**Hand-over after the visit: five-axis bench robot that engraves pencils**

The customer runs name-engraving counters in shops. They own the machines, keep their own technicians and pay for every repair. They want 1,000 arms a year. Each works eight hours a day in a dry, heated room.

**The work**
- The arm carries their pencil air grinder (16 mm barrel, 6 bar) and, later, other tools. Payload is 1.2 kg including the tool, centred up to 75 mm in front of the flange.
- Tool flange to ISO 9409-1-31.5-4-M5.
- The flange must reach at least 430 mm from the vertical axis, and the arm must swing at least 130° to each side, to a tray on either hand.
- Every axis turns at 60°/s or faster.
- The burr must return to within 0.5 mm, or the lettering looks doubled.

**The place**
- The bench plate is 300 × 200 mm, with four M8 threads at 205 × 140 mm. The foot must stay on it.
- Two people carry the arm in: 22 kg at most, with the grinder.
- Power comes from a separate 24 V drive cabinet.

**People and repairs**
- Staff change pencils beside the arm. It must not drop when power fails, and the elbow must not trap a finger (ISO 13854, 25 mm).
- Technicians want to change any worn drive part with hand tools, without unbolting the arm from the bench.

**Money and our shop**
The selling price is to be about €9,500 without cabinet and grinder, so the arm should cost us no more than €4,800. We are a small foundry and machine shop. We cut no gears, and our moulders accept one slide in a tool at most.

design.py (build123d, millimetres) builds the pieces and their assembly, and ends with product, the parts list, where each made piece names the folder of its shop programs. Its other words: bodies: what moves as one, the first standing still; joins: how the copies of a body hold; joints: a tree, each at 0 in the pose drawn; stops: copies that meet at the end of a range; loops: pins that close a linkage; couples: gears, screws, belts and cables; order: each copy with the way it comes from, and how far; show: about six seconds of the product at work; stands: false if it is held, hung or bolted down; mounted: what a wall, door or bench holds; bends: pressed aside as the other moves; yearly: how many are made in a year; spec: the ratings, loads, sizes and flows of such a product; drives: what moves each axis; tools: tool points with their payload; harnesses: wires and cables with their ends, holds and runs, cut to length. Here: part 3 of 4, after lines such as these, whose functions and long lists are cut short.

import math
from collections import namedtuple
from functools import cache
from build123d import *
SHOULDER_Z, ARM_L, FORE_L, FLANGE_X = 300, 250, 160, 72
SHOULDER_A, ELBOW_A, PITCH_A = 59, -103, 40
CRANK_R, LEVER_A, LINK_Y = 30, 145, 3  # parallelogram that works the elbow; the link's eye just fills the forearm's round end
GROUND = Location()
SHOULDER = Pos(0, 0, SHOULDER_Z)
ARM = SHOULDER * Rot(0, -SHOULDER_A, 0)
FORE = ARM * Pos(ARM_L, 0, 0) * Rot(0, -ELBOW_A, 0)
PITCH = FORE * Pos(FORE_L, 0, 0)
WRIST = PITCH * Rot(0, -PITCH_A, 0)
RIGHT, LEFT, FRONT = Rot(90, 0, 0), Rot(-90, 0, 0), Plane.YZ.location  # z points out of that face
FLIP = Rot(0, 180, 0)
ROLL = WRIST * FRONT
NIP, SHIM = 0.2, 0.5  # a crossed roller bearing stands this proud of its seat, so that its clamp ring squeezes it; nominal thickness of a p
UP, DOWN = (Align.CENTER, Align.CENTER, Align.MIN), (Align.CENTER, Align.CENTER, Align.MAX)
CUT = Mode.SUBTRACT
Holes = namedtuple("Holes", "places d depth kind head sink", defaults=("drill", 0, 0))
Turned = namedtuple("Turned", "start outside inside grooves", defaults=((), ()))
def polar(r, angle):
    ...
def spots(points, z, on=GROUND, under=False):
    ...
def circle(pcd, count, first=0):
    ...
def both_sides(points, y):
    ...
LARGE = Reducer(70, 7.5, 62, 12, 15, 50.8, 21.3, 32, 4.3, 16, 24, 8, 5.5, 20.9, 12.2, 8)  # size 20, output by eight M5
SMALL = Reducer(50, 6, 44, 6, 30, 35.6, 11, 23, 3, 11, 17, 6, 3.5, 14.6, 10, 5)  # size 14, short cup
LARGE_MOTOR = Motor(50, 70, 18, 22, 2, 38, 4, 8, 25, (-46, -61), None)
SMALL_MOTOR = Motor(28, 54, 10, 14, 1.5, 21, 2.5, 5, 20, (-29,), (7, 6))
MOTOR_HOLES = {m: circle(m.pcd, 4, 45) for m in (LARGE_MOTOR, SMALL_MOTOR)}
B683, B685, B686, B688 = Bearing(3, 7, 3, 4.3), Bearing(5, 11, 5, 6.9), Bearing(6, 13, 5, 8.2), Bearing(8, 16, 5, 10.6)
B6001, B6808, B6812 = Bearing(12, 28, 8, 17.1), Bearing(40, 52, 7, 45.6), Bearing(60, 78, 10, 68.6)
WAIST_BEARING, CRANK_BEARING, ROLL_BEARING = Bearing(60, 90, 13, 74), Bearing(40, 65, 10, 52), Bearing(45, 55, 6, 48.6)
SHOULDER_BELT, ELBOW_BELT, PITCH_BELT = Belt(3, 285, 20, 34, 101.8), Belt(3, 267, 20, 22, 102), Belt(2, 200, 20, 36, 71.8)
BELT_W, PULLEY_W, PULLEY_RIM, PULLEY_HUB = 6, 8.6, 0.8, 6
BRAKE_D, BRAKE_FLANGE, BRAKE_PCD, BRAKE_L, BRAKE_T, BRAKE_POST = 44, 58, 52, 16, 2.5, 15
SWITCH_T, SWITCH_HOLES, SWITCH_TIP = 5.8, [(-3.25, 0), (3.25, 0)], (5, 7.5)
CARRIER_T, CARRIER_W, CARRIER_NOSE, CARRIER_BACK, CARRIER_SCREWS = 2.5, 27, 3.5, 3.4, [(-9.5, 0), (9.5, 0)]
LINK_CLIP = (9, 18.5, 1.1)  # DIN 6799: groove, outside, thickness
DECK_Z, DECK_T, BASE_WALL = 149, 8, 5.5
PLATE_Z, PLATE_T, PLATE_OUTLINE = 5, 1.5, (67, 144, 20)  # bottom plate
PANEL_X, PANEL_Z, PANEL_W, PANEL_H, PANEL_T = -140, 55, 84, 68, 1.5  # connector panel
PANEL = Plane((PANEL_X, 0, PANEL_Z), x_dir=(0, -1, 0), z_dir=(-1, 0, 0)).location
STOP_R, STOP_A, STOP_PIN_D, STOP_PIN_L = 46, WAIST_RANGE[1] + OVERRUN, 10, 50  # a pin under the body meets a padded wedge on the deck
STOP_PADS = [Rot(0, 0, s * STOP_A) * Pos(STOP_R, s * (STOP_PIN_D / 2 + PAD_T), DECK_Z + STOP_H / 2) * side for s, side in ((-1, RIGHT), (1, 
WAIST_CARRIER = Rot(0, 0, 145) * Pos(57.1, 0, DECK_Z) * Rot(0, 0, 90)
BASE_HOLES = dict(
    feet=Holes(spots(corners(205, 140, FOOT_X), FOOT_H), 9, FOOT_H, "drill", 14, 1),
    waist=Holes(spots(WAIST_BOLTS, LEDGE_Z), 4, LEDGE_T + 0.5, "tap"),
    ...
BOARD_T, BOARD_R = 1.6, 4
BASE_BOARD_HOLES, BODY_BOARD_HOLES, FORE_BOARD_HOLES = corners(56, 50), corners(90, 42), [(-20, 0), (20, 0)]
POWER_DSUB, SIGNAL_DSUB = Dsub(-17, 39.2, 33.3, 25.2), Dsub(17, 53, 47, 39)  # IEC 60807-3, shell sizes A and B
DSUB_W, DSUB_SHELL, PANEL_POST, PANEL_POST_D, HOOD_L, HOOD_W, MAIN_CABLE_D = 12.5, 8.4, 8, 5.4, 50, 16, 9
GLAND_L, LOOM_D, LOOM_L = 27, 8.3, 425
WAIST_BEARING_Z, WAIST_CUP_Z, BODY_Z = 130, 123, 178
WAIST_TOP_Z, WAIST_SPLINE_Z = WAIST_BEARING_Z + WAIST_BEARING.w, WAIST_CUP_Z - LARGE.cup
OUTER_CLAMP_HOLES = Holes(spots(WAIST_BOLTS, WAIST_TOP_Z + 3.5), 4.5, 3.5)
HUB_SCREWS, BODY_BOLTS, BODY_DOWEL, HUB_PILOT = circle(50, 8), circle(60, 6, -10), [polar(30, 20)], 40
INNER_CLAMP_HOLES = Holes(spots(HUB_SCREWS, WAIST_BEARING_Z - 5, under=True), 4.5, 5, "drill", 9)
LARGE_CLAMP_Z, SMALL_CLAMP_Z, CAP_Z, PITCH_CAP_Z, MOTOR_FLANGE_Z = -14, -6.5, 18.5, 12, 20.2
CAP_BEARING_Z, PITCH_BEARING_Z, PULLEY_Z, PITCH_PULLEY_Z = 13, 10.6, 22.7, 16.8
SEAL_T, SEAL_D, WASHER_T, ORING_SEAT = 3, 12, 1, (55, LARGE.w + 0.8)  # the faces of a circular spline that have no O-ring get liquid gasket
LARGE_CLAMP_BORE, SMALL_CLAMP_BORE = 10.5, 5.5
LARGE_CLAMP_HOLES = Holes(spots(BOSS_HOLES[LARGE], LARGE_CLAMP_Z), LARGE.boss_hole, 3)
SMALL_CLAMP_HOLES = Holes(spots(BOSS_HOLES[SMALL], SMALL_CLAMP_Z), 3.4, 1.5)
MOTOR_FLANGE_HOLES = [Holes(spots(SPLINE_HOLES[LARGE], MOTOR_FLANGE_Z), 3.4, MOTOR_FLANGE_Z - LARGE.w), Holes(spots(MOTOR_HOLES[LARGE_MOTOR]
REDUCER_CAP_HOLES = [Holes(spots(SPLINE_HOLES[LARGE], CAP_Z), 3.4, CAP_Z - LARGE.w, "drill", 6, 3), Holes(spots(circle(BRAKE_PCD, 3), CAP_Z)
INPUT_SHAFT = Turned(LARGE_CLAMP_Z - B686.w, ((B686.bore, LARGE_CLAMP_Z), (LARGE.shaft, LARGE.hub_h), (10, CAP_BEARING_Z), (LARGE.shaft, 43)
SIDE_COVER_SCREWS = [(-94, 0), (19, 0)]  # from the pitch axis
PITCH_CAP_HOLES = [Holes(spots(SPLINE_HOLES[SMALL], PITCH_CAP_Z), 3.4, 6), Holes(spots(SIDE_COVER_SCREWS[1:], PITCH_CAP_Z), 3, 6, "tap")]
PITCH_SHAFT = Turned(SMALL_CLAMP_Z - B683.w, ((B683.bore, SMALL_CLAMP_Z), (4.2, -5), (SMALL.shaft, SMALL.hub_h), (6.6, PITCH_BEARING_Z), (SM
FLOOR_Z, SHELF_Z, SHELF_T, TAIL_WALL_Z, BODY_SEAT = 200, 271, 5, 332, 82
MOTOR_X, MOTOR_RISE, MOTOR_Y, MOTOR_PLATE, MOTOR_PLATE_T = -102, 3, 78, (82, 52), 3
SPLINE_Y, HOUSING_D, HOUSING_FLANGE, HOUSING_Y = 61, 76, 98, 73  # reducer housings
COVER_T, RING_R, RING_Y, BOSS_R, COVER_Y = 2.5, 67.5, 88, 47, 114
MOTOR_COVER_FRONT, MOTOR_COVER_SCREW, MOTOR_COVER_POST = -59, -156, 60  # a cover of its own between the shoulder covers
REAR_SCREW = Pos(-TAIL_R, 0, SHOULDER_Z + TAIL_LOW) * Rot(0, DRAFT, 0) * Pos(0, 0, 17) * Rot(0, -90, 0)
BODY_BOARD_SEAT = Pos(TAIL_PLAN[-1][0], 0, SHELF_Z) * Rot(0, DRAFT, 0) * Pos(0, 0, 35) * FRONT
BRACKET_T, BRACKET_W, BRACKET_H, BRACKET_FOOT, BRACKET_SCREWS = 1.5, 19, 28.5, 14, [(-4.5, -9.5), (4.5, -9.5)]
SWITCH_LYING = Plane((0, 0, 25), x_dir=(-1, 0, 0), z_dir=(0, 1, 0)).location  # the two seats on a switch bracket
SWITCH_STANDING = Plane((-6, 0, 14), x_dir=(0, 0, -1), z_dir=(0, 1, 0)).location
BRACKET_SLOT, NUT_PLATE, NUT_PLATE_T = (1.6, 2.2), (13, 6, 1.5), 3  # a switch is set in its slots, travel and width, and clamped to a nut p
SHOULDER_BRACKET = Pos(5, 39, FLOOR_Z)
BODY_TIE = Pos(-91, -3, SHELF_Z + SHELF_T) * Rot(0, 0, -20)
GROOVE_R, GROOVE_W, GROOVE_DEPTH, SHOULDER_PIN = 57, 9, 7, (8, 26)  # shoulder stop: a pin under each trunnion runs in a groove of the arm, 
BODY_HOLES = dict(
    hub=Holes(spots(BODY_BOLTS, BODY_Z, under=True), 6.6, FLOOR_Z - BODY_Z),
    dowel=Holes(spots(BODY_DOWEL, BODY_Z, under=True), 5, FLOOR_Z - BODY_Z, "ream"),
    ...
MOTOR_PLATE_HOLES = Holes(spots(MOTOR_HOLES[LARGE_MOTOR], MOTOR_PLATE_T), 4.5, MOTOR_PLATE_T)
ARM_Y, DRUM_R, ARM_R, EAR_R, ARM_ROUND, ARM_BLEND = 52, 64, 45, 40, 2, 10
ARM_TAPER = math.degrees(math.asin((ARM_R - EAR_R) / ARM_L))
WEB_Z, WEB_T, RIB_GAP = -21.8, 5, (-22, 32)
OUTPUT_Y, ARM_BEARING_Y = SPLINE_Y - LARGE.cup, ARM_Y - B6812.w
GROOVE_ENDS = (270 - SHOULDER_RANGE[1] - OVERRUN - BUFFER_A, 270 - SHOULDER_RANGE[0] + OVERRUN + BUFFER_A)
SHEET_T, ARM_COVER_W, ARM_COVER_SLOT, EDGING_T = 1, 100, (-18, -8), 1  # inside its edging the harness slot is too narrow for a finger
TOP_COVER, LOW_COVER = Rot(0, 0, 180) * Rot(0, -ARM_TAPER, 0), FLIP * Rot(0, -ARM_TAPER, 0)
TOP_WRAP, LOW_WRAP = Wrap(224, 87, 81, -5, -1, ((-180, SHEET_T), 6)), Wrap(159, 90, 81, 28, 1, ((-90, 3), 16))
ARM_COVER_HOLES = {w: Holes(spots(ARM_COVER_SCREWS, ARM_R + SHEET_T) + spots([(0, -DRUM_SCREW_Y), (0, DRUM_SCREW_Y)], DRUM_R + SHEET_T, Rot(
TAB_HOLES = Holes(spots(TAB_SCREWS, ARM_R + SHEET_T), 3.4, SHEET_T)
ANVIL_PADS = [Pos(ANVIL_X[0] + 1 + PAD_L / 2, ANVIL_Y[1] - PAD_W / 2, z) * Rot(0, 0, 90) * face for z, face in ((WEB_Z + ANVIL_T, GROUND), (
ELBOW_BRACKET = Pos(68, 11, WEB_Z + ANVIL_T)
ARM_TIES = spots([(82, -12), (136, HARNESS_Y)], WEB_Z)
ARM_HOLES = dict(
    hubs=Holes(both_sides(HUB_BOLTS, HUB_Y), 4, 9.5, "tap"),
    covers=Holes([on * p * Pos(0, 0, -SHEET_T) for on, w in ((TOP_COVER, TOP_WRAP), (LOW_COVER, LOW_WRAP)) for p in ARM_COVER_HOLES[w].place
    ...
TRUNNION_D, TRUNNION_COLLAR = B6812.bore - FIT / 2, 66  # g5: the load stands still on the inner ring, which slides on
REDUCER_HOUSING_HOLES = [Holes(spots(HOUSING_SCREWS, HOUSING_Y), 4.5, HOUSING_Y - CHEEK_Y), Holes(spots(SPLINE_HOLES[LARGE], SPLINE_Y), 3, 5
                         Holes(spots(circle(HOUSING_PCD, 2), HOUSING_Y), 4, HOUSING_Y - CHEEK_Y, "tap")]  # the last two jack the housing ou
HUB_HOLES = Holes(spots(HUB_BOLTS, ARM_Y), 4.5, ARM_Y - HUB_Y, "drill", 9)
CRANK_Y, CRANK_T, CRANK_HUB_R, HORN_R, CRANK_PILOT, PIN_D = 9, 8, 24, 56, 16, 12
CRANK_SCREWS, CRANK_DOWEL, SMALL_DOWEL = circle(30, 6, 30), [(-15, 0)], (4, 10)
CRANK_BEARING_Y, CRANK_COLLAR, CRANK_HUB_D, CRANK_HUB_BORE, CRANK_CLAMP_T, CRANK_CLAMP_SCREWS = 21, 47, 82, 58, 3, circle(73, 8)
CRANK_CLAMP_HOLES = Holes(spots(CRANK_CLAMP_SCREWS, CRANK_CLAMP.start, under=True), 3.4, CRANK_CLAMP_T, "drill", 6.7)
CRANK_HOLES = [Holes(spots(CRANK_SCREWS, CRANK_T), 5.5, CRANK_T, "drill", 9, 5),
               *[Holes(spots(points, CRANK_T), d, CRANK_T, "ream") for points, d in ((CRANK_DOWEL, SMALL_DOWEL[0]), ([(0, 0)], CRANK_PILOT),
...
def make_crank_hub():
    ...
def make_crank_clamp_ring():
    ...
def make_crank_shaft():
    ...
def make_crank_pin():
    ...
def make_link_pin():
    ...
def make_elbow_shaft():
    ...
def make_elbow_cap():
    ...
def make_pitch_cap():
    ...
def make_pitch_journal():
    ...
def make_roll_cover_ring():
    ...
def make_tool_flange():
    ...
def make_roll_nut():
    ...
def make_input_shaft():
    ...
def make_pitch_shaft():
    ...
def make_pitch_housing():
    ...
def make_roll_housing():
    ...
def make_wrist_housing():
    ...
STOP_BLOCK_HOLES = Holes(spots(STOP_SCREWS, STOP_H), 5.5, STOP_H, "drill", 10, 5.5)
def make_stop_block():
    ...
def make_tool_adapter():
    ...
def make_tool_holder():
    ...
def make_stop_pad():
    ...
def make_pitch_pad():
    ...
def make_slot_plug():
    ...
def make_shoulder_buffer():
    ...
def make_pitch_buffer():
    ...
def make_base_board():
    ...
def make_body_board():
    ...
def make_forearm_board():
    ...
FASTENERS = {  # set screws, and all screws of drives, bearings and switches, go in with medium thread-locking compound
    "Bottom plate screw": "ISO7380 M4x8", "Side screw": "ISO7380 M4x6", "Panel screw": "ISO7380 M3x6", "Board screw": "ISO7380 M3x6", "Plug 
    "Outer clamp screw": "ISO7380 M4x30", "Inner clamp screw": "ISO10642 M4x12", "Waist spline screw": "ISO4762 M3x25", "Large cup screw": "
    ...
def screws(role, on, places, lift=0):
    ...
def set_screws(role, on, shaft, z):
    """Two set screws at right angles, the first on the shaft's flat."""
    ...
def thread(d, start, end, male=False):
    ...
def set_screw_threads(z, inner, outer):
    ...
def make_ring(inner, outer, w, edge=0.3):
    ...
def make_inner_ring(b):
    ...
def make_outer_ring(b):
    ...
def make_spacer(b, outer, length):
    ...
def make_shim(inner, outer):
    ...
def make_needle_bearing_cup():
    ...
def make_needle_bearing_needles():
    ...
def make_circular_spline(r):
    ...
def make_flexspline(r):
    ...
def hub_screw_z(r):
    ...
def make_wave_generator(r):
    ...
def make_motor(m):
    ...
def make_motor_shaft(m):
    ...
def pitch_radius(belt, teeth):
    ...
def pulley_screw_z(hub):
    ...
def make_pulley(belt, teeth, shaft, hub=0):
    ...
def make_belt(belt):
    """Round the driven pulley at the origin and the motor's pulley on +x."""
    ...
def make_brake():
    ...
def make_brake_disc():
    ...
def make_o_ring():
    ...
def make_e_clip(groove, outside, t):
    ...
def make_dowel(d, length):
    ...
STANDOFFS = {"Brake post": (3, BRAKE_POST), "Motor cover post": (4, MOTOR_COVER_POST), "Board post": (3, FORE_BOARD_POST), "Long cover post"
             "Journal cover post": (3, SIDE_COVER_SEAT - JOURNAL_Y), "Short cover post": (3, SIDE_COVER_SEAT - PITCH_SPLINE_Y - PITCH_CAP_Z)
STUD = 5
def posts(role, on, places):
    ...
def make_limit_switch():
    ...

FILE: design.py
@cache
def make_switch_lever():
    line = [(-6, 4.3), (-4.5, 4.3), (2.5, 6), (SWITCH_TIP[0] - 0.5, SWITCH_TIP[1]), (SWITCH_TIP[0] + 0.5, SWITCH_TIP[1]), (7.5, 6)]
    with BuildPart() as lever:
        with BuildSketch(Plane.XY.offset(0.9)):
            Polygon(*[(x, y - 0.3) for x, y in line], *line[::-1], align=None)
        extrude(amount=4)
    return lever.part


@cache
def make_gland():
    with BuildPart() as gland:
        turn(Turned(-8, ((20, 10), (21, GLAND_L - 3), (18, GLAND_L))))
        for z, h in ((0, 4), (11, 9)):
            with BuildSketch(Plane.XY.offset(z)):
                RegularPolygon(11, 6, major_radius=False)
            extrude(amount=h)
        Cylinder(LOOM_D / 2, 3 * GLAND_L, mode=CUT)
    return gland.part


@cache
def make_tie_mount():
    """A saddle: the cable lies along x on top, and the tie passes under the bridge."""
    with BuildPart() as mount:
        with Locations((3.5, 0, 0)):
            Box(16, 9, 2, align=UP)
        with Locations((8, 0, 0)):
            Box(7, 9, 5, align=UP)
        with Locations((8, 0, 2)):
            Box(4, 10, 1.6, align=UP, mode=CUT)
        drill(Holes([Pos(0, 0, 2)], 3.2, 2, "drill", 6.7))
    return mount.part


def make_socket(sub):
    """z = 0 is the inner face of the panel."""
    with BuildPart() as socket:
        Box(DSUB_W, sub.flange, PANEL_POST - PANEL_T, align=DOWN)
        with BuildSketch():
            RectangleRounded(DSUB_SHELL, sub.shell, 2.5)
        extrude(amount=6)
        drill(Holes(spots([(0, -sub.screws / 2), (0, sub.screws / 2)], 0), 3, 5.5))
    return socket.part


def make_plug(sub):
    """z = 0 is the outer face of the panel."""
    with BuildPart() as plug:
        Box(HOOD_W, sub.flange + 1, HOOD_L, align=UP)
        fillet(plug.edges().group_by(Axis.Z)[-1].filter_by(Axis.X), 7)
        fillet(plug.faces().filter_by(Axis.X).edges().filter_by_position(Axis.Z, 1, HOOD_L + 1), 2)
        with BuildSketch():
            RectangleRounded(DSUB_SHELL + 0.1, sub.shell + 0.1, 2.5)
        extrude(amount=5, mode=CUT)
        drill(Holes(spots([(0, -sub.screws / 2), (0, sub.screws / 2)], HOOD_L), 3.2, HOOD_L, "drill", 6, HOOD_L - 2.5))
    return plug.part


BUSHES = {"Deck bush": (BASE_HOLES["lead"].d, DECK_T), "Cheek bush": (FORE_HOLES["wires"].d, 7), "Wrist bush": (WRIST_HOLES["lead"].d, WRIST_HOLES["lead"].depth)}


def make_bush(d, length):
    return turned(Turned(-length, ((d - 0.1, 0), (d + 2, 1)), ((d - 1.2, 1),)))


def make_hand_socket():
    return turned(Turned(-10, ((8, 0), (13, 3), (10, 5)), ((0, -3), (6, 5))))


EDGING = ((2, SHEET_T + 2 * THIN_T, 2, Mode.ADD), (3, SHEET_T, 3, CUT), (0, SHEET_T, 0, Mode.ADD), (-EDGING_T, 5, -1, CUT))  # wider than the slot, height, degrees before its end


def make_slot_edging(wrap):
    """A channel over both edges and the end of an arm cover's slot."""
    half, y = (ARM_COVER_SLOT[1] - ARM_COVER_SLOT[0]) / 2, wrap.side * sum(ARM_COVER_SLOT) / 2
    with BuildPart() as edging:
        for wider, height, earlier, mode in EDGING:
            with BuildSketch(Plane(Rot(0, wrap.slot - earlier, 0) * FRONT)):
                with Locations((y, DRUM_R + SHEET_T / 2)):
                    Rectangle(2 * (half + wider), height)
            revolve(axis=Axis.Y, revolution_arc=wrap.end - wrap.slot + earlier, mode=mode)
    return edging.part


def make_guard_edging():
    y0, y1, angle = HARNESS_SLOT
    with BuildPart() as edging:
        for wider, height, earlier, mode in EDGING:
            r = FORE_R + (SHEET_T - height) / 2
            side = strip((0, r), [(angle - earlier - GUARD_END, r), EDGED_TAIL], height)
            extrude(Pos(0, (y0 + y1) / 2, 0) * Rot(0, angle - earlier, 0) * RIGHT * side, amount=(y1 - y0) / 2 + wider, both=True, mode=mode)
    return edging.part


NOSE_Z, VALVE_Z, SLEEVE_Z, SPIGOT, SLEEVE_D, SLEEVE_R, SLEEVE_BEND = -64, 12, 38, 6, 11, 40, 60
GRINDER = Turned(NOSE_Z, ((14, -45), (GRINDER_D - 0.05, VALVE_Z)), ((8, NOSE_Z + SPIGOT + 1), (0, VALVE_Z - SPIGOT - 1), (8, VALVE_Z)))
GRINDER_NOSE = Turned(-103, ((3, -96), (7, -90), (10, -76), (12, NOSE_Z), (8, NOSE_Z + SPIGOT)))
GRINDER_VALVE = Turned(VALVE_Z - SPIGOT, ((8, VALVE_Z), (18, 20), (22, SLEEVE_Z)), ((0, SLEEVE_Z - SPIGOT - 1), (8, SLEEVE_Z)))
INLET = Pos(0, SLEEVE_R, SLEEVE_Z) * Rot(-SLEEVE_BEND, 0, 0) * Pos(0, -SLEEVE_R, 0)
STRAP_HOSE = {"up": (ARM_Y + HOSE_D / 2, 16), "down": (ARM_Y + HOSE_D / 2, -24)}  # a bight of hose lies under the strap


def make_grinder_sleeve():
    with BuildPart() as sleeve:
        with BuildSketch(Plane.XY.offset(SLEEVE_Z)):
            Circle(SLEEVE_D / 2)
            Circle(1.5, mode=CUT)
        revolve(axis=Axis((0, SLEEVE_R, SLEEVE_Z), (-1, 0, 0)), revolution_arc=SLEEVE_BEND)
        with Locations((0, 0, SLEEVE_Z)):
            Cylinder(4, SPIGOT, align=DOWN)
            Cylinder(1.5, SPIGOT, align=DOWN, mode=CUT)
    return sleeve.part


def make_strap():
    """Seen along the upper arm, with two loops that hold the air hose to its left side."""
    half = (ARM_R + SHEET_T) / math.cos(math.radians(ARM_TAPER)) - (STRAP_X - STRAP_W / 2) * math.tan(math.radians(ARM_TAPER))
    with BuildPart() as strap:
        with BuildSketch():
            for more, mode in ((THIN_T, Mode.ADD), (0, CUT)):
                RectangleRounded(2 * (ARM_Y + more), 2 * (half + more), 2 + more, mode=mode)
                with Locations(*[(y - 2, z) for y, z in STRAP_HOSE.values()]):
                    SlotCenterToCenter(4, HOSE_D + 2 * more, mode=mode)
        extrude(amount=STRAP_W / 2, both=True)
    return strap.part


# ================================================================ places of the drives
def belt_line(belt):
    """Degrees by which a shoulder belt rises from level toward its motor."""
    return math.degrees(math.asin(MOTOR_RISE / belt.centres))


WAIST_GEAR, SHOULDER_GEAR, ELBOW_GEAR = Pos(0, 0, WAIST_SPLINE_Z) * FLIP, SHOULDER * RIGHT * Pos(0, 0, SPLINE_Y), SHOULDER * LEFT * Pos(0, 0, SPLINE_Y)
PITCH_GEAR, ROLL_GEAR = PITCH * RIGHT * Pos(0, 0, PITCH_SPLINE_Y), WRIST * Pos(ROLL_SPLINE_X, 0, 0) * Rot(0, -90, 0)
BODY_GEARS, LARGE_GEARS = [SHOULDER_GEAR, ELBOW_GEAR], [WAIST_GEAR, SHOULDER_GEAR, ELBOW_GEAR]
LARGE_GENERATORS = [WAIST_GEAR * Pos(0, 0, LARGE.w - 0.5) * FLIP, *BODY_GEARS]  # at the waist the hub points into the cup
CRANK = ARM * Rot(0, -LEVER_A - ELBOW_A, 0) * LEFT
LARGE_CUPS = [WAIST_GEAR, ARM * RIGHT * Pos(0, 0, SPLINE_Y), CRANK * Pos(0, 0, SPLINE_Y)]
SMALL_CUPS = [WRIST * RIGHT * Pos(0, 0, PITCH_SPLINE_Y), ROLL * Pos(0, 0, ROLL_SPLINE_X) * FLIP]
SHOULDER_RUN, ELBOW_RUN = SHOULDER_GEAR * Rot(0, 0, 180 - belt_line(SHOULDER_BELT)), ELBOW_GEAR * Rot(0, 0, 180 + belt_line(ELBOW_BELT))
WAIST_MOTOR = WAIST_GEAR * Pos(0, 0, MOTOR_FLANGE_Z) * FLIP
BODY_MOTORS = [SHOULDER * Pos(-math.sqrt(belt.centres**2 - MOTOR_RISE**2), 0, MOTOR_RISE) * side * Pos(0, 0, MOTOR_Y) for belt, side in ((SHOULDER_BELT, RIGHT), (ELBOW_BELT, LEFT))]
MOTOR_PULLEYS = [m * Pos(0, 0, SPLINE_Y + PULLEY_Z - MOTOR_Y) for m in BODY_MOTORS]
ROLL_GENERATOR = ROLL_GEAR * Rot(0, 0, KEY_SLOT_A[0])  # its set screws face the key slots, and its hub stands on the motor shaft's shoulder
PITCH_MOTOR, ROLL_MOTOR = FORE * RIGHT * Pos(PITCH_MOTOR_X, 0, FORE_Y), ROLL_GENERATOR * Pos(0, 0, ROLL_SPLINE_X - ROLL_MOTOR_X) * FLIP
PITCH_MOTOR_PULLEY = PITCH_MOTOR * Pos(0, 0, PITCH_SPLINE_Y + PITCH_PULLEY_Z - FORE_Y)
BRAKES = [g * Pos(0, 0, CAP_Z + BRAKE_POST) for g in BODY_GEARS]
LINK = ARM * RIGHT * Pos(*polar(CRANK_R, LEVER_A + ELBOW_A), -LINK_Y - LINK_T / 2)
BRACKETS = [SHOULDER_BRACKET, ARM * ELBOW_BRACKET, FORE * PITCH_BRACKET]
CARRIERS = [WAIST_CARRIER, ROLL * ROLL_CARRIER]
SWITCHES = [CARRIERS[0] * Pos(0, 0, CARRIER_T), BRACKETS[0] * SWITCH_LYING, BRACKETS[1] * SWITCH_STANDING, BRACKETS[2] * SWITCH_STANDING, CARRIERS[1] * Pos(0, 0, CARRIER_T)]
SWITCH_SCREWS = spots(SWITCH_HOLES, SWITCH_T)
TIE_MOUNTS = [BODY_TIE, *[ARM * p for p in ARM_TIES], FORE * FORE_TIES[0] * Pos(0, 0, TIE_POST), FORE * FORE_TIES[1], WRIST * WRIST_TIE]
BASE_BOARD_PLACE = PANEL * Pos(0, 0, PANEL_T - PANEL_POST) * FLIP
BODY_BOARD_PLACE, FORE_BOARD_PLACE = BODY_BOARD_SEAT * Pos(0, 0, -BOARD_T), FORE * FORE_BOARD_SEAT * Pos(0, 0, FORE_BOARD_POST)
ADAPTER = ROLL * Pos(0, 0, FLANGE_X)
HOLDER = ADAPTER * Pos(0, 0, ADAPTER_T)
TOOL = HOLDER * Pos(0, 0, GRINDER_AT) * LEFT
SWIVEL = TOOL * Rot(0, 0, -12)
THUMB_L, THUMB_SCREW = 10, Turned(-10, ((4, 0), (8, 3), (13, 9)))
SIDES = (RIGHT, LEFT)
TOP_SCREWS, LOW_SCREWS = ARM_COVER_HOLES[TOP_WRAP].places, ARM_COVER_HOLES[LOW_WRAP].places

if __name__ == "__main__":
    large_clamp, small_clamp, housing, cap, input_shaft = make_large_cup_clamp(), make_small_cup_clamp(), make_reducer_housing(), make_reducer_cap(), make_input_shaft()
    plate, bracket, nut_plate, elbow_cap, side_cover, stop_pad = make_motor_plate(), make_switch_bracket(), make_switch_nut_plate(), make_elbow_cap(), make_side_cover(), make_stop_pad()
    buffer, slot_plug, needle_cup, needles, carrier = make_shoulder_buffer(), make_slot_plug(), make_needle_bearing_cup(), make_needle_bearing_needles(), make_switch_carrier()
    assembly = Compound(children=[
        GROUND * make_base(),  # Base-1
        Pos(0, 0, PLATE_Z - PLATE_T) * make_bottom_plate(),  # Bottom plate-1
        *screws("Bottom plate screw", GROUND, BASE_HOLES["plate"], PLATE_T),  # Bottom plate screw
        *screws("Side screw", GROUND, BASE_HOLES["sides"]),  # Side screw
        PANEL * make_connector_panel(),  # Connector panel-1
        *screws("Panel screw", GROUND, BASE_HOLES["panel"], PANEL_T),  # Panel screw
        *[p * make_ring(3, PANEL_POST_D, PANEL_POST, 0.05) for p in spots(BASE_BOARD_HOLES, PANEL_T, PANEL, True)],  # Panel standoff
        BASE_BOARD_PLACE * make_base_board(),  # Base board-1
        PANEL * Pos(POWER_DSUB.x, 0, 0) * make_socket(POWER_DSUB),  # Power socket-1
        PANEL * Pos(SIGNAL_DSUB.x, 0, 0) * make_socket(SIGNAL_DSUB),  # Signal socket-1
        PANEL * Pos(POWER_DSUB.x, 0, PANEL_T) * make_plug(POWER_DSUB),  # Power plug-1
        PANEL * Pos(SIGNAL_DSUB.x, 0, PANEL_T) * make_plug(SIGNAL_DSUB),  # Signal plug-1
        *screws("Plug screw", PANEL, spots([(sub.x, s * sub.screws / 2) for sub in (POWER_DSUB, SIGNAL_DSUB) for s in (-1, 1)], PANEL_T + 2.5)),  # Plug screw
        *[p * make_gland() for p in BASE_HOLES["glands"].places + BODY_HOLES["glands"].places],  # Gland
        BASE_HOLES["lead"].places[0] * make_bush(*BUSHES["Deck bush"]),  # Deck bush-1
        FORE * FORE_HOLES["wires"].places[0] * make_bush(*BUSHES["Cheek bush"]),  # Cheek bush-1
        WRIST * WRIST_HOLES["lead"].places[0] * Pos(0, 0, -WRIST_HOLES["lead"].depth) * FLIP * make_bush(*BUSHES["Wrist bush"]),  # Wrist bush-1
        Pos(0, 0, DECK_Z) * make_stop_block(),  # Stop block-1
        *screws("Stop block screw", Pos(0, 0, DECK_Z), STOP_BLOCK_HOLES, -STOP_BLOCK_HOLES.sink),  # Stop block screw
        *[p * FLIP * stop_pad for p in STOP_PADS] + [ARM * p * stop_pad for p in ANVIL_PADS],  # Stop pad
        GROUND * make_waist_housing(),  # Waist housing-1
        Pos(0, 0, WAIST_BEARING_Z) * make_outer_ring(WAIST_BEARING),  # Waist bearing outer-1
        Pos(0, 0, WAIST_BEARING_Z) * make_inner_ring(WAIST_BEARING),  # Waist bearing inner-1
        GROUND * make_outer_clamp_ring(),  # Outer clamp ring-1
        *screws("Outer clamp screw", GROUND, OUTER_CLAMP_HOLES),  # Outer clamp screw
        GROUND * make_waist_hub(),  # Waist hub-1
        GROUND * make_inner_clamp_ring(),  # Inner clamp ring-1
        *screws("Inner clamp screw", GROUND, INNER_CLAMP_HOLES),  # Inner clamp screw
        WAIST_GEAR * make_waist_motor_flange(),  # Waist motor flange-1
        *screws("Waist spline screw", WAIST_GEAR, MOTOR_FLANGE_HOLES[0]),  # Waist spline screw
        *[WAIST_GEAR * p * Pos(0, 0, -MOTOR_FLANGE_HOLES[1].sink) * make_ring(4.2, 8, WASHER_T, 0.1) for p in MOTOR_FLANGE_HOLES[1].places],  # Sealing ring
        *screws("Waist motor screw", WAIST_GEAR, MOTOR_FLANGE_HOLES[1], WASHER_T - MOTOR_FLANGE_HOLES[1].sink),  # Waist motor screw
        *[g * make_circular_spline(LARGE) for g in LARGE_GEARS],  # Large circular spline
        *[g * make_flexspline(LARGE) for g in LARGE_CUPS],  # Large flexspline
        *[g * make_wave_generator(LARGE) for g in LARGE_GENERATORS],  # Large wave generator
        *[g * large_clamp for g in LARGE_CUPS],  # Large cup clamp
        *[s for g in LARGE_CUPS for s in screws("Large cup screw", g, LARGE_CLAMP_HOLES)],  # Large cup screw
        *[s for r, gears in ((LARGE, LARGE_GENERATORS), (SMALL, (PITCH_GEAR, ROLL_GENERATOR))) for g in gears for s in set_screws("Generator set screw", g, r.shaft, hub_screw_z(r))],  # Generator set screw
        *[g * Pos(0, 0, (LARGE.w + ORING_SEAT[1]) / 2) * make_o_ring() for g in LARGE_GEARS],  # O-ring
        *[g * Pos(0, 0, z) * make_ring(LARGE.shaft, SEAL_D, SEAL_T) for g, z in zip(LARGE_GEARS, (CAP_BEARING_Z, CAP_Z, CAP_Z))],  # Lip seal
        *[m * make_motor(LARGE_MOTOR) for m in (WAIST_MOTOR, *BODY_MOTORS)],  # Large motor
        *[m * make_motor_shaft(LARGE_MOTOR) for m in (WAIST_MOTOR, *BODY_MOTORS)],  # Large motor shaft
        GROUND * make_body(),  # Body-1
        *screws("Body bolt", GROUND, spots(BODY_BOLTS, FLOOR_Z)),  # Body bolt
        Pos(*BODY_DOWEL[0], BODY_Z - 7) * make_dowel(5, 16),  # Body dowel-1
        Pos(STOP_R, 0, FLOOR_Z - STOP_PIN_L) * make_dowel(STOP_PIN_D, STOP_PIN_L),  # Stop pin-1
        *[SHOULDER * side * housing for side in SIDES],  # Reducer housing
        *[SHOULDER * side * Pos(0, 0, ARM_Y) * make_shim(B6812.bore, TRUNNION_COLLAR) for side in SIDES],  # Shoulder shim
        *[p * make_dowel(*SHOULDER_PIN) for p in both_sides([(0, SHOULDER_Z - GROOVE_R)], ARM_Y - GROOVE_DEPTH + 0.5)],  # Shoulder stop pin
        *[s for side in SIDES for s in screws("Housing screw", SHOULDER * side, REDUCER_HOUSING_HOLES[0])],  # Housing screw
        *[g * cap for g in BODY_GEARS],  # Reducer cap
        *[s for g in BODY_GEARS for s in screws("Cap screw", g, REDUCER_CAP_HOLES[0], -REDUCER_CAP_HOLES[0].sink)],  # Cap screw
        *[g * input_shaft for g in BODY_GEARS],  # Input shaft
        *[g * Pos(0, 0, INPUT_SHAFT.start - SHIM) * make_shim(LARGE_CLAMP_BORE, B686.od) for g in BODY_GEARS],  # Pilot shim
        *[g * Pos(0, 0, INPUT_SHAFT.start) * make_outer_ring(B686) for g in BODY_GEARS],  # Pilot bearing outer
        *[g * Pos(0, 0, INPUT_SHAFT.start) * make_inner_ring(B686) for g in BODY_GEARS],  # Pilot bearing inner
        *[g * Pos(0, 0, CAP_BEARING_Z) * make_outer_ring(B688) for g in BODY_GEARS],  # Cap bearing outer
        *[g * Pos(0, 0, CAP_BEARING_Z) * make_inner_ring(B688) for g in BODY_GEARS],  # Cap bearing inner
        *[g * Pos(0, 0, -0.9) * make_e_clip(7, 14, 0.9) for g in BODY_GEARS],  # E-clip
        *[p * Pos(0, 0, CLIP_Y) * make_e_clip(*LINK_CLIP) for p in (CRANK * Pos(CRANK_R, 0), FORE * LEFT * Pos(LEVER[0], -LEVER[1]))],  # Link clip
        SHOULDER_GEAR * Pos(0, 0, PULLEY_Z) * make_pulley(SHOULDER_BELT, SHOULDER_BELT.teeth, LARGE.shaft),  # Shoulder pulley-1
        ELBOW_GEAR * Pos(0, 0, PULLEY_Z) * make_pulley(ELBOW_BELT, ELBOW_BELT.teeth, LARGE.shaft),  # Elbow pulley-1
        *[p * make_pulley(ELBOW_BELT, ELBOW_BELT.motor_teeth, LARGE_MOTOR.shaft) for p in MOTOR_PULLEYS],  # Motor pulley
        *[s for p in (*[g * Pos(0, 0, PULLEY_Z) for g in BODY_GEARS], *MOTOR_PULLEYS) for s in set_screws("Pulley set screw", p, LARGE.shaft, pulley_screw_z(0))],  # Pulley set screw
        SHOULDER_RUN * Pos(0, 0, PULLEY_Z) * make_belt(SHOULDER_BELT),  # Shoulder belt-1
        ELBOW_RUN * Pos(0, 0, PULLEY_Z) * make_belt(ELBOW_BELT),  # Elbow belt-1
        *[m * plate for m in BODY_MOTORS],  # Motor plate
        *[s for m in BODY_MOTORS for s in screws("Motor screw", m, MOTOR_PLATE_HOLES)],  # Motor screw
        *screws("Motor plate screw", GROUND, BODY_HOLES["plates"], MOTOR_PLATE_T),  # Motor plate screw
        *[p for g in BODY_GEARS for p in posts("Brake post", g, REDUCER_CAP_HOLES[1].places)],  # Brake post
        *[b * make_brake() for b in BRAKES],  # Brake
        *[b * make_brake_disc() for b in BRAKES],  # Brake disc
        *[s for b in BRAKES for s in screws("Brake screw", b, spots(circle(BRAKE_PCD, 3), BRAKE_T))],  # Brake screw
        BODY_BOARD_PLACE * make_body_board(),  # Body board-1
        SHOULDER * make_right_shoulder_cover(),  # Right shoulder cover-1
        SHOULDER * make_left_shoulder_cover(),  # Left shoulder cover-1
        *screws("Shoulder cover screw", GROUND, BODY_HOLES["covers"], COVER_T),  # Shoulder cover screw
        SHOULDER * make_motor_cover(),  # Motor cover-1
        *posts("Motor cover post", GROUND, [Pos(MOTOR_COVER_SCREW, 0, SHELF_Z + SHELF_T)]),  # Motor cover post
        *screws("Motor cover screw", SHOULDER, [Pos(MOTOR_COVER_SCREW, 0, MOTOR_COVER_SEAT + COVER_T)]),  # Motor cover screw
        *screws("Rear screw", GROUND, [REAR_SCREW]),  # Rear screw
        ARM * make_upper_arm(),  # Upper arm-1
        *[ARM * p * buffer for p in both_sides([polar(GROOVE_R, a) for a in GROOVE_ENDS], ARM_Y - GROOVE_DEPTH)],  # Shoulder buffer
        ARM * Pos(0, 0, WEB_Z) * make_elbow_stop(),  # Elbow stop-1
        *screws("Elbow stop screw", ARM, ARM_HOLES["anvil"]),  # Elbow stop screw
        ARM * RIGHT * make_shoulder_hub(),  # Shoulder hub-1
        ARM * LEFT * make_crank_hub(),  # Crank hub-1
        *[s for side in SIDES for s in screws("Hub screw", ARM * side, HUB_HOLES)],  # Hub screw
        *[ARM * side * Pos(0, 0, ARM_BEARING_Y) * make_outer_ring(B6812) for side in SIDES],  # Shoulder bearing outer
        *[ARM * side * Pos(0, 0, ARM_BEARING_Y) * make_inner_ring(B6812) for side in SIDES],  # Shoulder bearing inner
        ARM * LEFT * Pos(0, 0, CRANK_BEARING_Y) * make_outer_ring(CRANK_BEARING),  # Crank bearing outer-1
        ARM * LEFT * Pos(0, 0, CRANK_BEARING_Y) * make_inner_ring(CRANK_BEARING),  # Crank bearing inner-1
        ARM * LEFT * make_crank_clamp_ring(),  # Crank clamp ring-1

        *screws("Crank clamp screw", ARM * LEFT, CRANK_CLAMP_HOLES),  # Crank clamp screw
        CRANK * Pos(0, 0, CRANK_Y + CRANK_T) * make_spacer(CRANK_BEARING, CRANK_COLLAR - 2, CRANK_BEARING_Y - CRANK_Y - CRANK_T),  # Crank spacer-1
        CRANK * make_crank_shaft(),  # Crank shaft-1
        CRANK * Pos(*CRANK_DOWEL[0], CRANK_Y + 3.5) * make_dowel(*SMALL_DOWEL),  # Crank dowel-1
        CRANK * Pos(0, 0, CRANK_Y + CRANK_T) * Rot(180, 0, 0) * make_crank(),  # Crank-1
        *screws("Crank screw", CRANK, spots(CRANK_SCREWS, CRANK_Y + CRANK_HOLES[0].sink, under=True)),  # Crank screw
        CRANK * Pos(CRANK_R, 0, 0) * make_crank_pin(),  # Crank pin-1
        LINK * make_elbow_link(),  # Elbow link-1
        *[LINK * Pos(x, 0, 0) * needle_cup for x in (0, ARM_L)],  # Link bearing outer
        *[LINK * Pos(x, 0, 0) * needles for x in (0, ARM_L)],  # Link bearing inner
        ARM * TOP_COVER * make_arm_top_cover(),  # Arm top cover-1
        ARM * LOW_COVER * make_arm_lower_cover(),  # Arm lower cover-1
        ARM * TOP_COVER * make_slot_edging(TOP_WRAP),  # Top edging-1
        ARM * LOW_COVER * make_slot_edging(LOW_WRAP),  # Lower edging-1
        *screws("Arm cover screw", ARM * TOP_COVER, TOP_SCREWS[:4] + TOP_SCREWS[5:]) + screws("Arm cover screw", ARM * LOW_COVER, LOW_SCREWS) + screws("Arm cover screw", ARM * TOP_COVER, TAB_HOLES),  # Arm cover screw
        ARM * TOP_COVER * TOP_SCREWS[4] * make_ring(3.2, 6, WASHER_T, 0.1),  # Dog washer-1
        *screws("Shoulder dog", ARM * TOP_COVER, TOP_SCREWS[4:5], WASHER_T),  # Shoulder dog
        FORE * RIGHT * make_elbow_shaft(),  # Elbow shaft-1
        *[FORE * side * Pos(0, 0, FORE_Y) * make_shim(B6001.bore, 15) for side in SIDES],  # Elbow shim
        *[FORE * side * elbow_cap for side in SIDES],  # Elbow cap
        *[s for side in SIDES for s in screws("Elbow screw", FORE * side, ELBOW_CAP_HOLES)],  # Elbow screw
        *[FORE * side * Pos(0, 0, FORE_Y - B6001.w) * make_outer_ring(B6001) for side in SIDES],  # Elbow bearing outer
        *[FORE * side * Pos(0, 0, FORE_Y - B6001.w) * make_inner_ring(B6001) for side in SIDES],  # Elbow bearing inner
        FORE * make_forearm(),  # Forearm-1
        FORE * Pos(PITCH_STOP) * LEFT * Pos(0, 0, -PITCH_PIN[1] / 2) * make_dowel(*PITCH_PIN),  # Pitch stop pin-1
        FORE * Pos(PITCH_STOP) * LEFT * make_pitch_buffer(),  # Pitch buffer-1
        FORE * PITCH_PAD * make_pitch_pad(),  # Pitch pad-1
        FORE * LEFT * Pos(LEVER[0], -LEVER[1], 0) * make_link_pin(),  # Link pin-1
        FORE * FORE_COVER * make_forearm_cover(),  # Forearm cover-1
        *screws("Forearm cover screw", FORE * FORE_COVER, FORE_COVER_HOLES),  # Forearm cover screw
        *screws("Seam screw", FORE * FORE_COVER, SEAM_HOLE),  # Seam screw
        FORE * FORE_COVER * make_elbow_guard(),  # Elbow guard-1
        FORE * FORE_COVER * make_guard_edging(),  # Guard edging-1
        FORE * FORE_COVER * GUARD_NUT_HOLE.places[0] * turned(CLINCH_NUT),  # Guard nut-1
        *screws("Guard screw", FORE * FORE_COVER, GUARD_HOLES),  # Guard screw
        *posts("Tie post", FORE, FORE_TIES[:1]),  # Tie post
        FORE * FORE_HOLES["socket"].places[0] * make_hand_socket(),  # Hand socket-1
        *posts("Board post", FORE * FORE_BOARD_SEAT, spots(FORE_BOARD_HOLES, 0)),  # Board post
        FORE_BOARD_PLACE * make_forearm_board(),  # Forearm board-1
        *screws("Board screw", GROUND, spots(BASE_BOARD_HOLES, BOARD_T, BASE_BOARD_PLACE) + spots(BODY_BOARD_HOLES, 0, BODY_BOARD_PLACE, True) + spots(FORE_BOARD_HOLES, BOARD_T, FORE_BOARD_PLACE)),  # Board screw
        PITCH * RIGHT * make_pitch_housing(),  # Pitch housing-1
        *screws("Pitch housing screw", PITCH * RIGHT, PITCH_HOUSING_HOLES[0]),  # Pitch housing screw
        PITCH * LEFT * Pos(0, 0, FORE_Y) * make_journal_shim(),  # Journal shim-1
        PITCH * LEFT * make_pitch_journal(),  # Pitch journal-1
        *screws("Journal screw", PITCH * LEFT, PITCH_JOURNAL_HOLES[0]),  # Journal screw
        PITCH_GEAR * make_circular_spline(SMALL),  # Pitch circular spline-1
        SMALL_CUPS[0] * make_flexspline(SMALL),  # Pitch flexspline-1
        PITCH_GEAR * make_wave_generator(SMALL),  # Pitch wave generator-1
        ROLL_GEAR * make_circular_spline(SMALL),  # Roll circular spline-1
        SMALL_CUPS[1] * make_flexspline(SMALL),  # Roll flexspline-1
        ROLL_GENERATOR * make_wave_generator(SMALL),  # Roll wave generator-1
        *[g * small_clamp for g in SMALL_CUPS],  # Small cup clamp
        *[s for g in SMALL_CUPS for s in screws("Small cup screw", g, SMALL_CLAMP_HOLES)],  # Small cup screw
        PITCH_GEAR * make_pitch_cap(),  # Pitch cap-1
        *screws("Pitch cap screw", PITCH_GEAR, PITCH_CAP_HOLES[0]),  # Pitch cap screw
        PITCH_GEAR * make_pitch_shaft(),  # Pitch shaft-1
        PITCH_GEAR * Pos(0, 0, PITCH_SHAFT.start - SHIM) * make_shim(SMALL_CLAMP_BORE, B683.od),  # Pitch shim-1
        PITCH_GEAR * Pos(0, 0, -0.7) * make_e_clip(4, 9, 0.7),  # Small E-clip-1
        PITCH_GEAR * Pos(0, 0, PITCH_SHAFT.start) * make_outer_ring(B683),  # Pitch pilot bearing outer-1
        PITCH_GEAR * Pos(0, 0, PITCH_SHAFT.start) * make_inner_ring(B683),  # Pitch pilot bearing inner-1
        PITCH_GEAR * Pos(0, 0, PITCH_BEARING_Z) * make_outer_ring(B685),  # Pitch cap bearing outer-1
        PITCH_GEAR * Pos(0, 0, PITCH_BEARING_Z) * make_inner_ring(B685),  # Pitch cap bearing inner-1
        *[m * make_motor(SMALL_MOTOR) for m in (PITCH_MOTOR, ROLL_MOTOR)],  # Small motor
        *[m * make_motor_shaft(SMALL_MOTOR) for m in (PITCH_MOTOR, ROLL_MOTOR)],  # Small motor shaft
        PITCH_MOTOR * make_pitch_motor_plate(),  # Pitch motor plate-1
        *screws("Pitch motor screw", PITCH_MOTOR, spots(MOTOR_HOLES[SMALL_MOTOR], PITCH_PLATE_T)),  # Pitch motor screw
        *screws("Pitch plate screw", FORE, FORE_HOLES["plate"], PITCH_PLATE_T),  # Pitch plate screw
        PITCH_GEAR * Pos(0, 0, PITCH_PULLEY_Z) * make_pulley(PITCH_BELT, PITCH_BELT.teeth, SMALL.shaft),  # Pitch pulley-1
        PITCH_MOTOR_PULLEY * make_pulley(PITCH_BELT, PITCH_BELT.motor_teeth, SMALL_MOTOR.shaft, PULLEY_HUB),  # Pitch motor pulley-1
        *[s for p, hub in ((PITCH_GEAR * Pos(0, 0, PITCH_PULLEY_Z), 0), (PITCH_MOTOR_PULLEY, PULLEY_HUB)) for s in set_screws("Pulley set screw", p, SMALL.shaft, pulley_screw_z(hub))],  # Pulley set screw
        PITCH_GEAR * Rot(0, 0, 180) * Pos(0, 0, PITCH_PULLEY_Z) * make_belt(PITCH_BELT),  # Pitch belt-1
        *[PITCH * side * side_cover for side in SIDES],  # Side cover
        *posts("Long cover post", FORE, FORE_HOLES["posts"].places),  # Long cover post
        *posts("Short cover post", PITCH_GEAR, PITCH_CAP_HOLES[1].places),  # Short cover post
        *posts("Journal cover post", PITCH * LEFT, PITCH_JOURNAL_HOLES[1].places),  # Journal cover post
        *screws("Side cover screw", PITCH, both_sides(SIDE_COVER_SCREWS, SIDE_COVER_SEAT + SIDE_COVER_T)),  # Side cover screw
        *[WRIST * side * Pos(0, 0, WRIST_BEARING_Y) * make_outer_ring(B6808) for side in SIDES],  # Wrist bearing outer
        *[WRIST * side * Pos(0, 0, WRIST_BEARING_Y) * make_inner_ring(B6808) for side in SIDES],  # Wrist bearing inner
        WRIST * make_wrist_housing(),  # Wrist housing-1
        WRIST * make_wrist_cover(),  # Wrist cover-1
        *screws("Wrist cover screw", WRIST, WRIST_COVER_HOLES),  # Wrist cover screw
        ROLL * Pos(0, 0, WRIST_X - GENERATOR_ROOM[1] - SEAL_T) * make_ring(SMALL_MOTOR.collar[0], SMALL_MOTOR.pilot, SEAL_T),  # Roll seal-1
        *[WRIST * p * make_ring(*ROLL_WASHER, 0.05) for p in WRIST_HOLES["motor"].places],  # Roll sealing ring
        *screws("Roll motor screw", WRIST, WRIST_HOLES["motor"], ROLL_WASHER[2]),  # Roll motor screw
        *screws("Roll spline screw", WRIST, WRIST_HOLES["spline"], SMALL.w),  # Roll spline screw
        *[ROLL * Rot(0, 0, a - 90) * Pos(0, (SMALL.od - SLOT_PLUG[1]) / 2 - 0.1, WRIST_X - KEY_SLOT) * slot_plug for a in KEY_SLOT_A],  # Slot plug
        ROLL * Pos(0, 0, WRIST_X) * make_roll_back_plate(),  # Roll back plate-1
        ROLL * make_roll_housing(),  # Roll housing-1
        ROLL * make_roll_cover_ring(),  # Roll cover ring-1
        *screws("Roll housing screw", ROLL, ROLL_RING_HOLES),  # Roll housing screw
        *[ROLL * Pos(0, 0, x) * make_outer_ring(ROLL_BEARING) for x in ROLL_BEARING_X],  # Roll bearing outer
        *[ROLL * Pos(0, 0, x) * make_inner_ring(ROLL_BEARING) for x in ROLL_BEARING_X],  # Roll bearing inner
        ROLL * Pos(0, 0, ROLL_RIB_X) * make_spacer(ROLL_BEARING, ROLL_SHOULDER, ROLL_BEARING_X[1] - ROLL_RIB_X),  # Roll spacer-1
        ROLL * make_roll_nut(),  # Roll nut-1
        ROLL * make_tool_flange(),  # Tool flange-1
        *[p * bracket for p in BRACKETS],  # Switch bracket
        *[s for p in BRACKETS for s in screws("Bracket screw", p, spots(BRACKET_SCREWS, BRACKET_T))],  # Bracket screw
        *[p * make_limit_switch() for p in SWITCHES],  # Limit switch
        *[p * make_switch_lever() for p in SWITCHES],  # Switch lever
        *[p * Pos(0, 0, -BRACKET_T - NUT_PLATE_T) * nut_plate for p in SWITCHES[1:4]],  # Switch nut plate
        *[s for p in SWITCHES[1:4] for s in screws("Switch screw", p, SWITCH_SCREWS)],  # Switch screw
        *[p * carrier for p in CARRIERS],  # Switch carrier
        *[s for p in CARRIERS for s in screws("Carrier screw", p, SWITCH_SCREWS + spots(CARRIER_SCREWS, 0), CARRIER_T)],  # Carrier screw
        *[p * make_tie_mount() for p in TIE_MOUNTS],  # Tie mount
        *screws("Tie mount screw", GROUND, TIE_MOUNTS, 2),  # Tie mount screw
        ADAPTER * make_tool_adapter(),  # Tool adapter-1
        *screws("Adapter screw", ADAPTER, ADAPTER_HOLES[0]),  # Adapter screw
        ADAPTER * Pos(*FLANGE_DOWEL[0], -6) * make_dowel(5, 12),  # Flange dowel-1
        HOLDER * make_tool_holder(),  # Tool holder-1
        *[p * make_dowel(*SMALL_DOWEL) for p in spots(HOLDER_DOWELS, -SMALL_DOWEL[1] / 2, HOLDER)],  # Holder dowel
        *screws("Holder screw", HOLDER, spots(HOLDER_SCREWS, HOLDER_FOOT)),  # Holder screw
        HOLDER * Pos(0, 4, GRINDER_AT + GRINDER_D / 2 + THUMB_L) * turned(THUMB_SCREW),  # Thumb screw-1
        TOOL * turned(GRINDER),  # Grinder-1
        TOOL * turned(GRINDER_NOSE),  # Grinder nose-1
        TOOL * turned(GRINDER_VALVE),  # Grinder valve-1
        SWIVEL * make_grinder_sleeve(),  # Grinder sleeve-1
        ARM * Pos(STRAP_X, 0, 0) * FRONT * make_strap(),  # Hose strap-1
    ])


# ================================================================ parts list
BEIGE, BEIGE_ABS, GREY = "#cfc6a6 paint", "#d4cbac plastic", "#54523f paint"
CAST = "aluminium A356"  # treated to T6 before it is milled
ALU, ALU_SHEET, STEEL, TOUGH, SHEET, PLATE = "aluminium 6061-T6", "aluminium 5052-H32", "steel C45", "alloy steel 42CrMo4", "steel DC01", "mild steel S235"
CASE_HARDENED, BUFFER = "case-hardening steel 16MnCr5", ("TPU", "black rubber")  # the buffers are polyurethane of 90 Shore A
MADE = {
    "Base": (CAST, GREY), "Body": (CAST, GREY), "Upper arm": (CAST, BEIGE), "Forearm": (CAST, BEIGE),
    "Right shoulder cover": ("ABS", BEIGE_ABS), "Left shoulder cover": ("ABS", BEIGE_ABS), "Motor cover": ("ABS", BEIGE_ABS), "Side cover": ("ABS", BEIGE_ABS),
    "Arm top cover": (ALU_SHEET, BEIGE), "Arm lower cover": (ALU_SHEET, BEIGE), "Forearm cover": (ALU_SHEET, BEIGE), "Wrist cover": (ALU_SHEET, BEIGE),
    "Bottom plate": (SHEET, "zinc steel"), "Connector panel": (SHEET, "zinc steel"), "Switch bracket": (SHEET, "blackened steel"),
    "Motor plate": (PLATE, "zinc steel"), "Pitch motor plate": (PLATE, "zinc steel"), "Switch nut plate": (PLATE, "blackened steel"), "Elbow link": (ALU, "aluminium"), "Crank": (TOUGH, "blackened steel"),
    "Waist housing": (ALU, "aluminium"), "Waist hub": (STEEL, "blackened steel"), "Outer clamp ring": (STEEL, "blackened steel"), "Inner clamp ring": (STEEL, "blackened steel"),
    "Waist motor flange": (ALU, "aluminium"), "Large cup clamp": (STEEL, "blackened steel"), "Small cup clamp": (STEEL, "blackened steel"),
    "Reducer housing": (STEEL, "blackened steel"), "Reducer cap": (ALU, "aluminium"), "Input shaft": (STEEL, "bright steel"),
    "Shoulder hub": (ALU, "aluminium"), "Crank hub": (ALU, "aluminium"), "Crank shaft": (STEEL, "blackened steel"), "Crank pin": (CASE_HARDENED, "ground steel"),
    "Link pin": (CASE_HARDENED, "ground steel"), "Elbow shaft": (STEEL, "bright steel"), "Elbow cap": (ALU, BEIGE),
    "Pitch housing": ("aluminium 7075-T6", "aluminium"), "Pitch cap": (ALU, "aluminium"), "Pitch shaft": (STEEL, "bright steel"), "Pitch journal": (ALU, "aluminium"),
    "Wrist housing": (ALU, BEIGE), "Roll housing": (ALU, "black anodised"), "Roll cover ring": (ALU, "black anodised"), "Tool flange": (STEEL, "blackened steel"),
    "Stop block": (ALU, GREY), "Tool adapter": (ALU, "aluminium"), "Tool holder": (ALU, "aluminium"),
    "Crank clamp ring": (STEEL, "blackened steel"), "Elbow stop": (TOUGH, "blackened steel"), "Roll back plate": (ALU_SHEET, "black anodised"),
    "Stop pad": BUFFER, "Shoulder buffer": BUFFER, "Pitch pad": BUFFER, "Pitch buffer": BUFFER, "Slot plug": ("rubber NBR", "black rubber"),
    "Base board": ("FR4", "green plastic"), "Body board": ("FR4", "green plastic"), "Forearm board": ("FR4", "green plastic"),
    "Elbow guard": (SHEET, BEIGE), "Roll nut": (STEEL, "blackened steel"), "Switch carrier": (PLATE, "blackened steel"), "Journal shim": ("stainless steel 304", "stainless steel"),
}


def bought(name, material, finish, grams, **more):
    return {"bought": name, "material": material, "finish": finish, "grams": grams, **more}


def bearing(role, name, grams):
    return {f"{role} bearing {ring}": bought(name, "bearing steel", "ground steel", round(grams * share, 2)) for ring, share in (("outer", 0.65), ("inner", 0.35))}


def ball_bearing(role, code):
    return {f"{role} bearing {ring}": {"bought": f"BEARING {code}-2RS"} for ring in ("outer", "inner")}


def reducer(size, r, name, grams):
    return {f"{size} circular spline": bought(name, "cast iron", "grey steel", grams[0]), f"{size} flexspline": bought(name, "alloy steel", "bright steel", grams[1]),
            f"{size} wave generator": bought(name, "bearing steel", "bright steel", grams[2], threads=set_screw_threads(hub_screw_z(r), r.shaft / 2, r.hub / 2))}


def motor(size, m, name, grams):
    return {f"{size} motor": bought(name, "steel", "black paint", grams[0], threads=[thread(m.screw, (x, y, 0), (x, y, -1.6 * m.screw)) for x, y in MOTOR_HOLES[m]]),
            f"{size} motor shaft": bought(name, "steel", "bright steel", grams[1])}


def pulley(belt, teeth, shaft, grams, hub=0):
    name = f"flanged pulley for toothed belt S{belt.pitch}M, {teeth} teeth, {BELT_W} mm belt, bore {shaft}"
    return bought(name, "aluminium 6061", "aluminium", grams, threads=set_screw_threads(pulley_screw_z(hub), shaft / 2, pitch_radius(belt, teeth) - 0.4))


def toothed_belt(belt):
    return bought(f"timing belt round-tooth {belt.pitch} mm, {BELT_W} wide, endless, {belt.length} long, {belt.length // belt.pitch} teeth", "rubber", "black rubber", 4, flexible=True)


def socket(pins, sub):
    return bought(f"D-sub {pins} board connector, upright, M3 inserts, 5 A", "steel", "zinc steel", 12, threads=[thread(3, (0, s * sub.screws / 2, 0), (0, s * sub.screws / 2, -5.5)) for s in (-1, 1)])


def spigot(z, length, male=False):
    return thread(8, (0, 0, z), (0, 0, z + length), male)


THIN_BEARING, LIMIT_SWITCH, AIR_GRINDER = "thin section bearing 40 x 52 x 7, radial, sealed, 3.4 kN", "sealed subminiature microswitch IP67, gold contacts, with lever and potted leads, normally closed, 13 x 6, 30 V 0.1 A", "pencil air grinder, 3 mm collet, 6 bar"
NEEDLE_BEARING = "drawn cup needle bearing HK1010, 10 x 14 x 10"
CUT_THREADS = {name: {"threads": [thread(ROLL_BEARING.bore, (0, 0, ROLL_FRONT_X), (0, 0, z), male)]} for name, z, male in (("Tool flange", ROLL_RELIEF[2], True), ("Roll nut", ROLL_NUT_X, False))}
PIECES = {
    **{name: {"folder": name.lower().replace(" ", "_"), "material": material, "finish": finish, **CUT_THREADS.get(name, {})} for name, (material, finish) in MADE.items()},
    **{role: {"bought": name, "finish": "zinc steel" if role in ("Arm cover screw", "Wrist cover screw", "Motor cover screw", "Seam screw", "Guard screw") else "blackened steel"} for role, name in FASTENERS.items()},
    **{role: bought(f"male-female hexagon standoff M{d} x {length} + {STUD}, steel", "steel", "zinc steel", round(0.02 * d * d * length, 1),
                    threads=[thread(d, (0, 0, 0), (0, 0, -STUD), True), thread(d, (0, 0, length), (0, 0, max(0.5, length - 7)))]) for role, (d, length) in STANDOFFS.items()},
    **bearing("Waist", "crossed roller bearing 60 x 90 x 13, split outer ring, sealed, preloaded, 24.3 kN", 300), **bearing("Shoulder", "thin section bearing 60 x 78 x 10, radial, sealed, 11.4 kN", 104),
    **bearing("Crank", "crossed roller bearing 40 x 65 x 10, split outer ring, sealed, preloaded, 10.6 kN", 150), **bearing("Wrist", THIN_BEARING, 32),
    **bearing("Roll", "thin section bearing 45 x 55 x 6, sealed, 2.6 kN, matched in pairs back to back, light preload", 25),
    **ball_bearing("Elbow", 6001), **ball_bearing("Pilot", 686), **ball_bearing("Cap", 688),
    **ball_bearing("Pitch pilot", 683), **ball_bearing("Pitch cap", 685),
    "Link bearing outer": bought(NEEDLE_BEARING, "case-hardened sheet steel", "bright steel", 2.25),
    "Link bearing inner": bought(NEEDLE_BEARING, "bearing steel 100Cr6 needles in a steel cage", "bright steel", 1.84),
    **reducer("Large", LARGE, "strain wave reducer, cup component set 20, 100 to 1, Oldham hub, bore 8, output 8 x M5, 40 N m", (130, 56, 84)),
    **reducer("Pitch", SMALL, "strain wave reducer, short cup component set 14, 100 to 1, Oldham hub, bore 5, 5.4 N m", (45, 14, 27)),
    **reducer("Roll", SMALL, "strain wave reducer, short cup component set 14, 110 to 1, Oldham hub, bore 5, 5.4 N m", (45, 14, 27)),
    **motor("Large", LARGE_MOTOR, "DC servo motor 24 V 30 W, 2000 rpm, 0.143 N m, with 200-line encoder", (620, 28)),
    **motor("Small", SMALL_MOTOR, "DC servo motor 24 V 11 W, 3000 rpm, 0.035 N m, shouldered shaft, with 100-line encoder", (150, 10)),
    "Shoulder pulley": pulley(SHOULDER_BELT, SHOULDER_BELT.teeth, LARGE.shaft, 17), "Elbow pulley": pulley(ELBOW_BELT, ELBOW_BELT.teeth, LARGE.shaft, 6),
    "Motor pulley": pulley(ELBOW_BELT, ELBOW_BELT.motor_teeth, LARGE.shaft, 5), "Pitch pulley": pulley(PITCH_BELT, PITCH_BELT.teeth, SMALL.shaft, 9),
    "Pitch motor pulley": pulley(PITCH_BELT, PITCH_BELT.motor_teeth, SMALL.shaft, 4, PULLEY_HUB),
    "Shoulder belt": toothed_belt(SHOULDER_BELT), "Elbow belt": toothed_belt(ELBOW_BELT), "Pitch belt": toothed_belt(PITCH_BELT),
    "Brake": bought("spring-applied brake 0.5 N m, 24 V 5 W, thin, bore 8, 58 x 16", "steel", "zinc steel", 165),
    "Brake disc": bought("spring-applied brake 0.5 N m, 24 V 5 W, thin, bore 8, 58 x 16", "steel hub, lined disc", "black steel", 12),
    "O-ring": {"bought": "ORING 53x1", "material": "rubber NBR"}, "Lip seal": bought("rotary shaft seal 8 x 12 x 3, NBR", "rubber NBR", "black rubber", 0.5),
    "E-clip": {"bought": "DIN6799 7"}, "Small E-clip": {"bought": "DIN6799 4"}, "Link clip": {"bought": "DIN6799 9"},
    "Roll seal": bought("rotary shaft seal 7 x 14 x 3, NBR", "rubber NBR", "black rubber", 0.8), "Guard nut": {"bought": "CLINCH M3"},
    # spacers are lapped, and shims are picked in steps of 0.02, at assembly: the crank's spacer nips its inner ring, the shims of the input shafts leave 0.05 of float, the other shims take out the end play
    "Crank spacer": bought("ground shim ring 40 x 45 x 4, supplied oversize, lapped to suit", "steel", "ground steel", 10), "Roll spacer": bought("ground shim ring 45 x 48 x 1.5", "steel", "ground steel", 2.5),
    **{f"{role} shim": bought(f"ground shim ring {size} x {SHIM}", "steel", "ground steel", grams)
       for role, size, grams in (("Elbow", "12 x 15", 0.24), ("Shoulder", "60 x 66", 2.3), ("Pilot", "10.5 x 13", 0.17), ("Pitch", "5.5 x 7", 0.05))},
    **{f"{role} edging": bought(f"grommet edging for {SHEET_T} mm sheet, adhesive lined, {length} long", "PA6", "black plastic", length / 200, flexible=True) for role, length in (("Top", 220), ("Lower", 150), ("Guard", 200))},
    "Dog washer": bought("steel spacer ring 3.2 x 6 x 1", "steel", "blackened steel", 0.15),  # lifts the dog, so that the cover screws pass the switch without touching
    "Sealing ring": bought("flat copper sealing washer 4 x 8 x 1", "copper", "copper", 0.3), "Roll sealing ring": bought("flat copper sealing washer 2.5 x 5 x 0.5", "copper", "copper", 0.06),
    **{role: bought(f"flanged nylon cable bush for a {d} mm hole, {length} long", "PA6", "black plastic", round(0.003 * d * length, 2)) for role, (d, length) in BUSHES.items()},
    "Body dowel": {"bought": "ISO2338 5x16"}, "Flange dowel": {"bought": "ISO2338 5x12"}, "Holder dowel": {"bought": "ISO2338 4x10"},
    # the panel's spacers are self-clinching; the hexagon head that sinks into the sheet is left out
    "Panel standoff": bought(f"press-in spacer M3 x {PANEL_POST}, heavy wall, for a 5.4 hole", "steel", "zinc steel", 1, threads=[thread(3, (0, 0, PANEL_POST), (0, 0, 0))]),
    **{role: bought(f"hardened dowel pin {d} m6 x {length}, steel, ISO {norm}", "bearing steel", "blackened steel", round(0.0061 * d * d * length, 1)) for role, (d, length), norm in (
        ("Stop pin", (STOP_PIN_D, STOP_PIN_L), 8734), ("Pitch stop pin", PITCH_PIN, 8734), ("Crank dowel", SMALL_DOWEL, 8734),
        ("Shoulder stop pin", SHOULDER_PIN, 8735))},  # the thread by which a shoulder stop pin is drawn out is left out
    "Power socket": socket(15, POWER_DSUB), "Signal socket": socket(25, SIGNAL_DSUB),
    "Power plug": bought("D-sub 15 cable plug with hood, 5 A", "ABS", "#6b6a55 plastic", 30), "Signal plug": bought("D-sub 25 cable plug with hood", "ABS", "#6b6a55 plastic", 40),
    "Gland": bought("brass cable gland M20 x 1.5, reducing seal for cable 5 to 9 mm", "brass", "grey steel", 40, threads=[thread(20, (0, 0, 0), (0, 0, -8), True)]),
    "Hand socket": bought("circular connector M8, 3 pins, panel, with leads, 60 V, 3 A", "PA6", "black plastic", 5, threads=[thread(8, (0, 0, 0), (0, 0, -10), True)]),
    "Limit switch": bought(LIMIT_SWITCH, "PBT", "black plastic", 1), "Switch lever": bought(LIMIT_SWITCH, "stainless spring steel 301", "stainless steel", 0.1, flexible=True),
    "Tie mount": bought("screw-on cable tie mount, M3, 16 x 9", "PA6", "white plastic", 0.5),
    "Thumb screw": bought("knurled thumb screw M4 x 10, head 13", "steel", "blackened steel", 8, threads=[thread(4, (0, 0, 0), (0, 0, -THUMB_L), True)]),
    "Grinder": bought(AIR_GRINDER, "aluminium", "black paint", 50, threads=[spigot(NOSE_Z, SPIGOT + 1), spigot(VALVE_Z, -SPIGOT - 1)]),
    "Grinder nose": bought(AIR_GRINDER, "steel", "grey steel", 20, threads=[spigot(NOSE_Z, SPIGOT, True)]),
    "Grinder valve": bought(AIR_GRINDER, "PA6", "#14462c plastic", 12, threads=[spigot(VALVE_Z, -SPIGOT, True), spigot(SLEEVE_Z, -SPIGOT - 1)]),
    "Grinder sleeve": bought(AIR_GRINDER, "PA6", "#a08c4a plastic", 3, threads=[spigot(SLEEVE_Z, -SPIGOT, True)]),
    "Hose strap": bought("hook-and-loop strap, 9 wide", "fabric", "#ece4d4 fabric", 3, flexible=True),
}
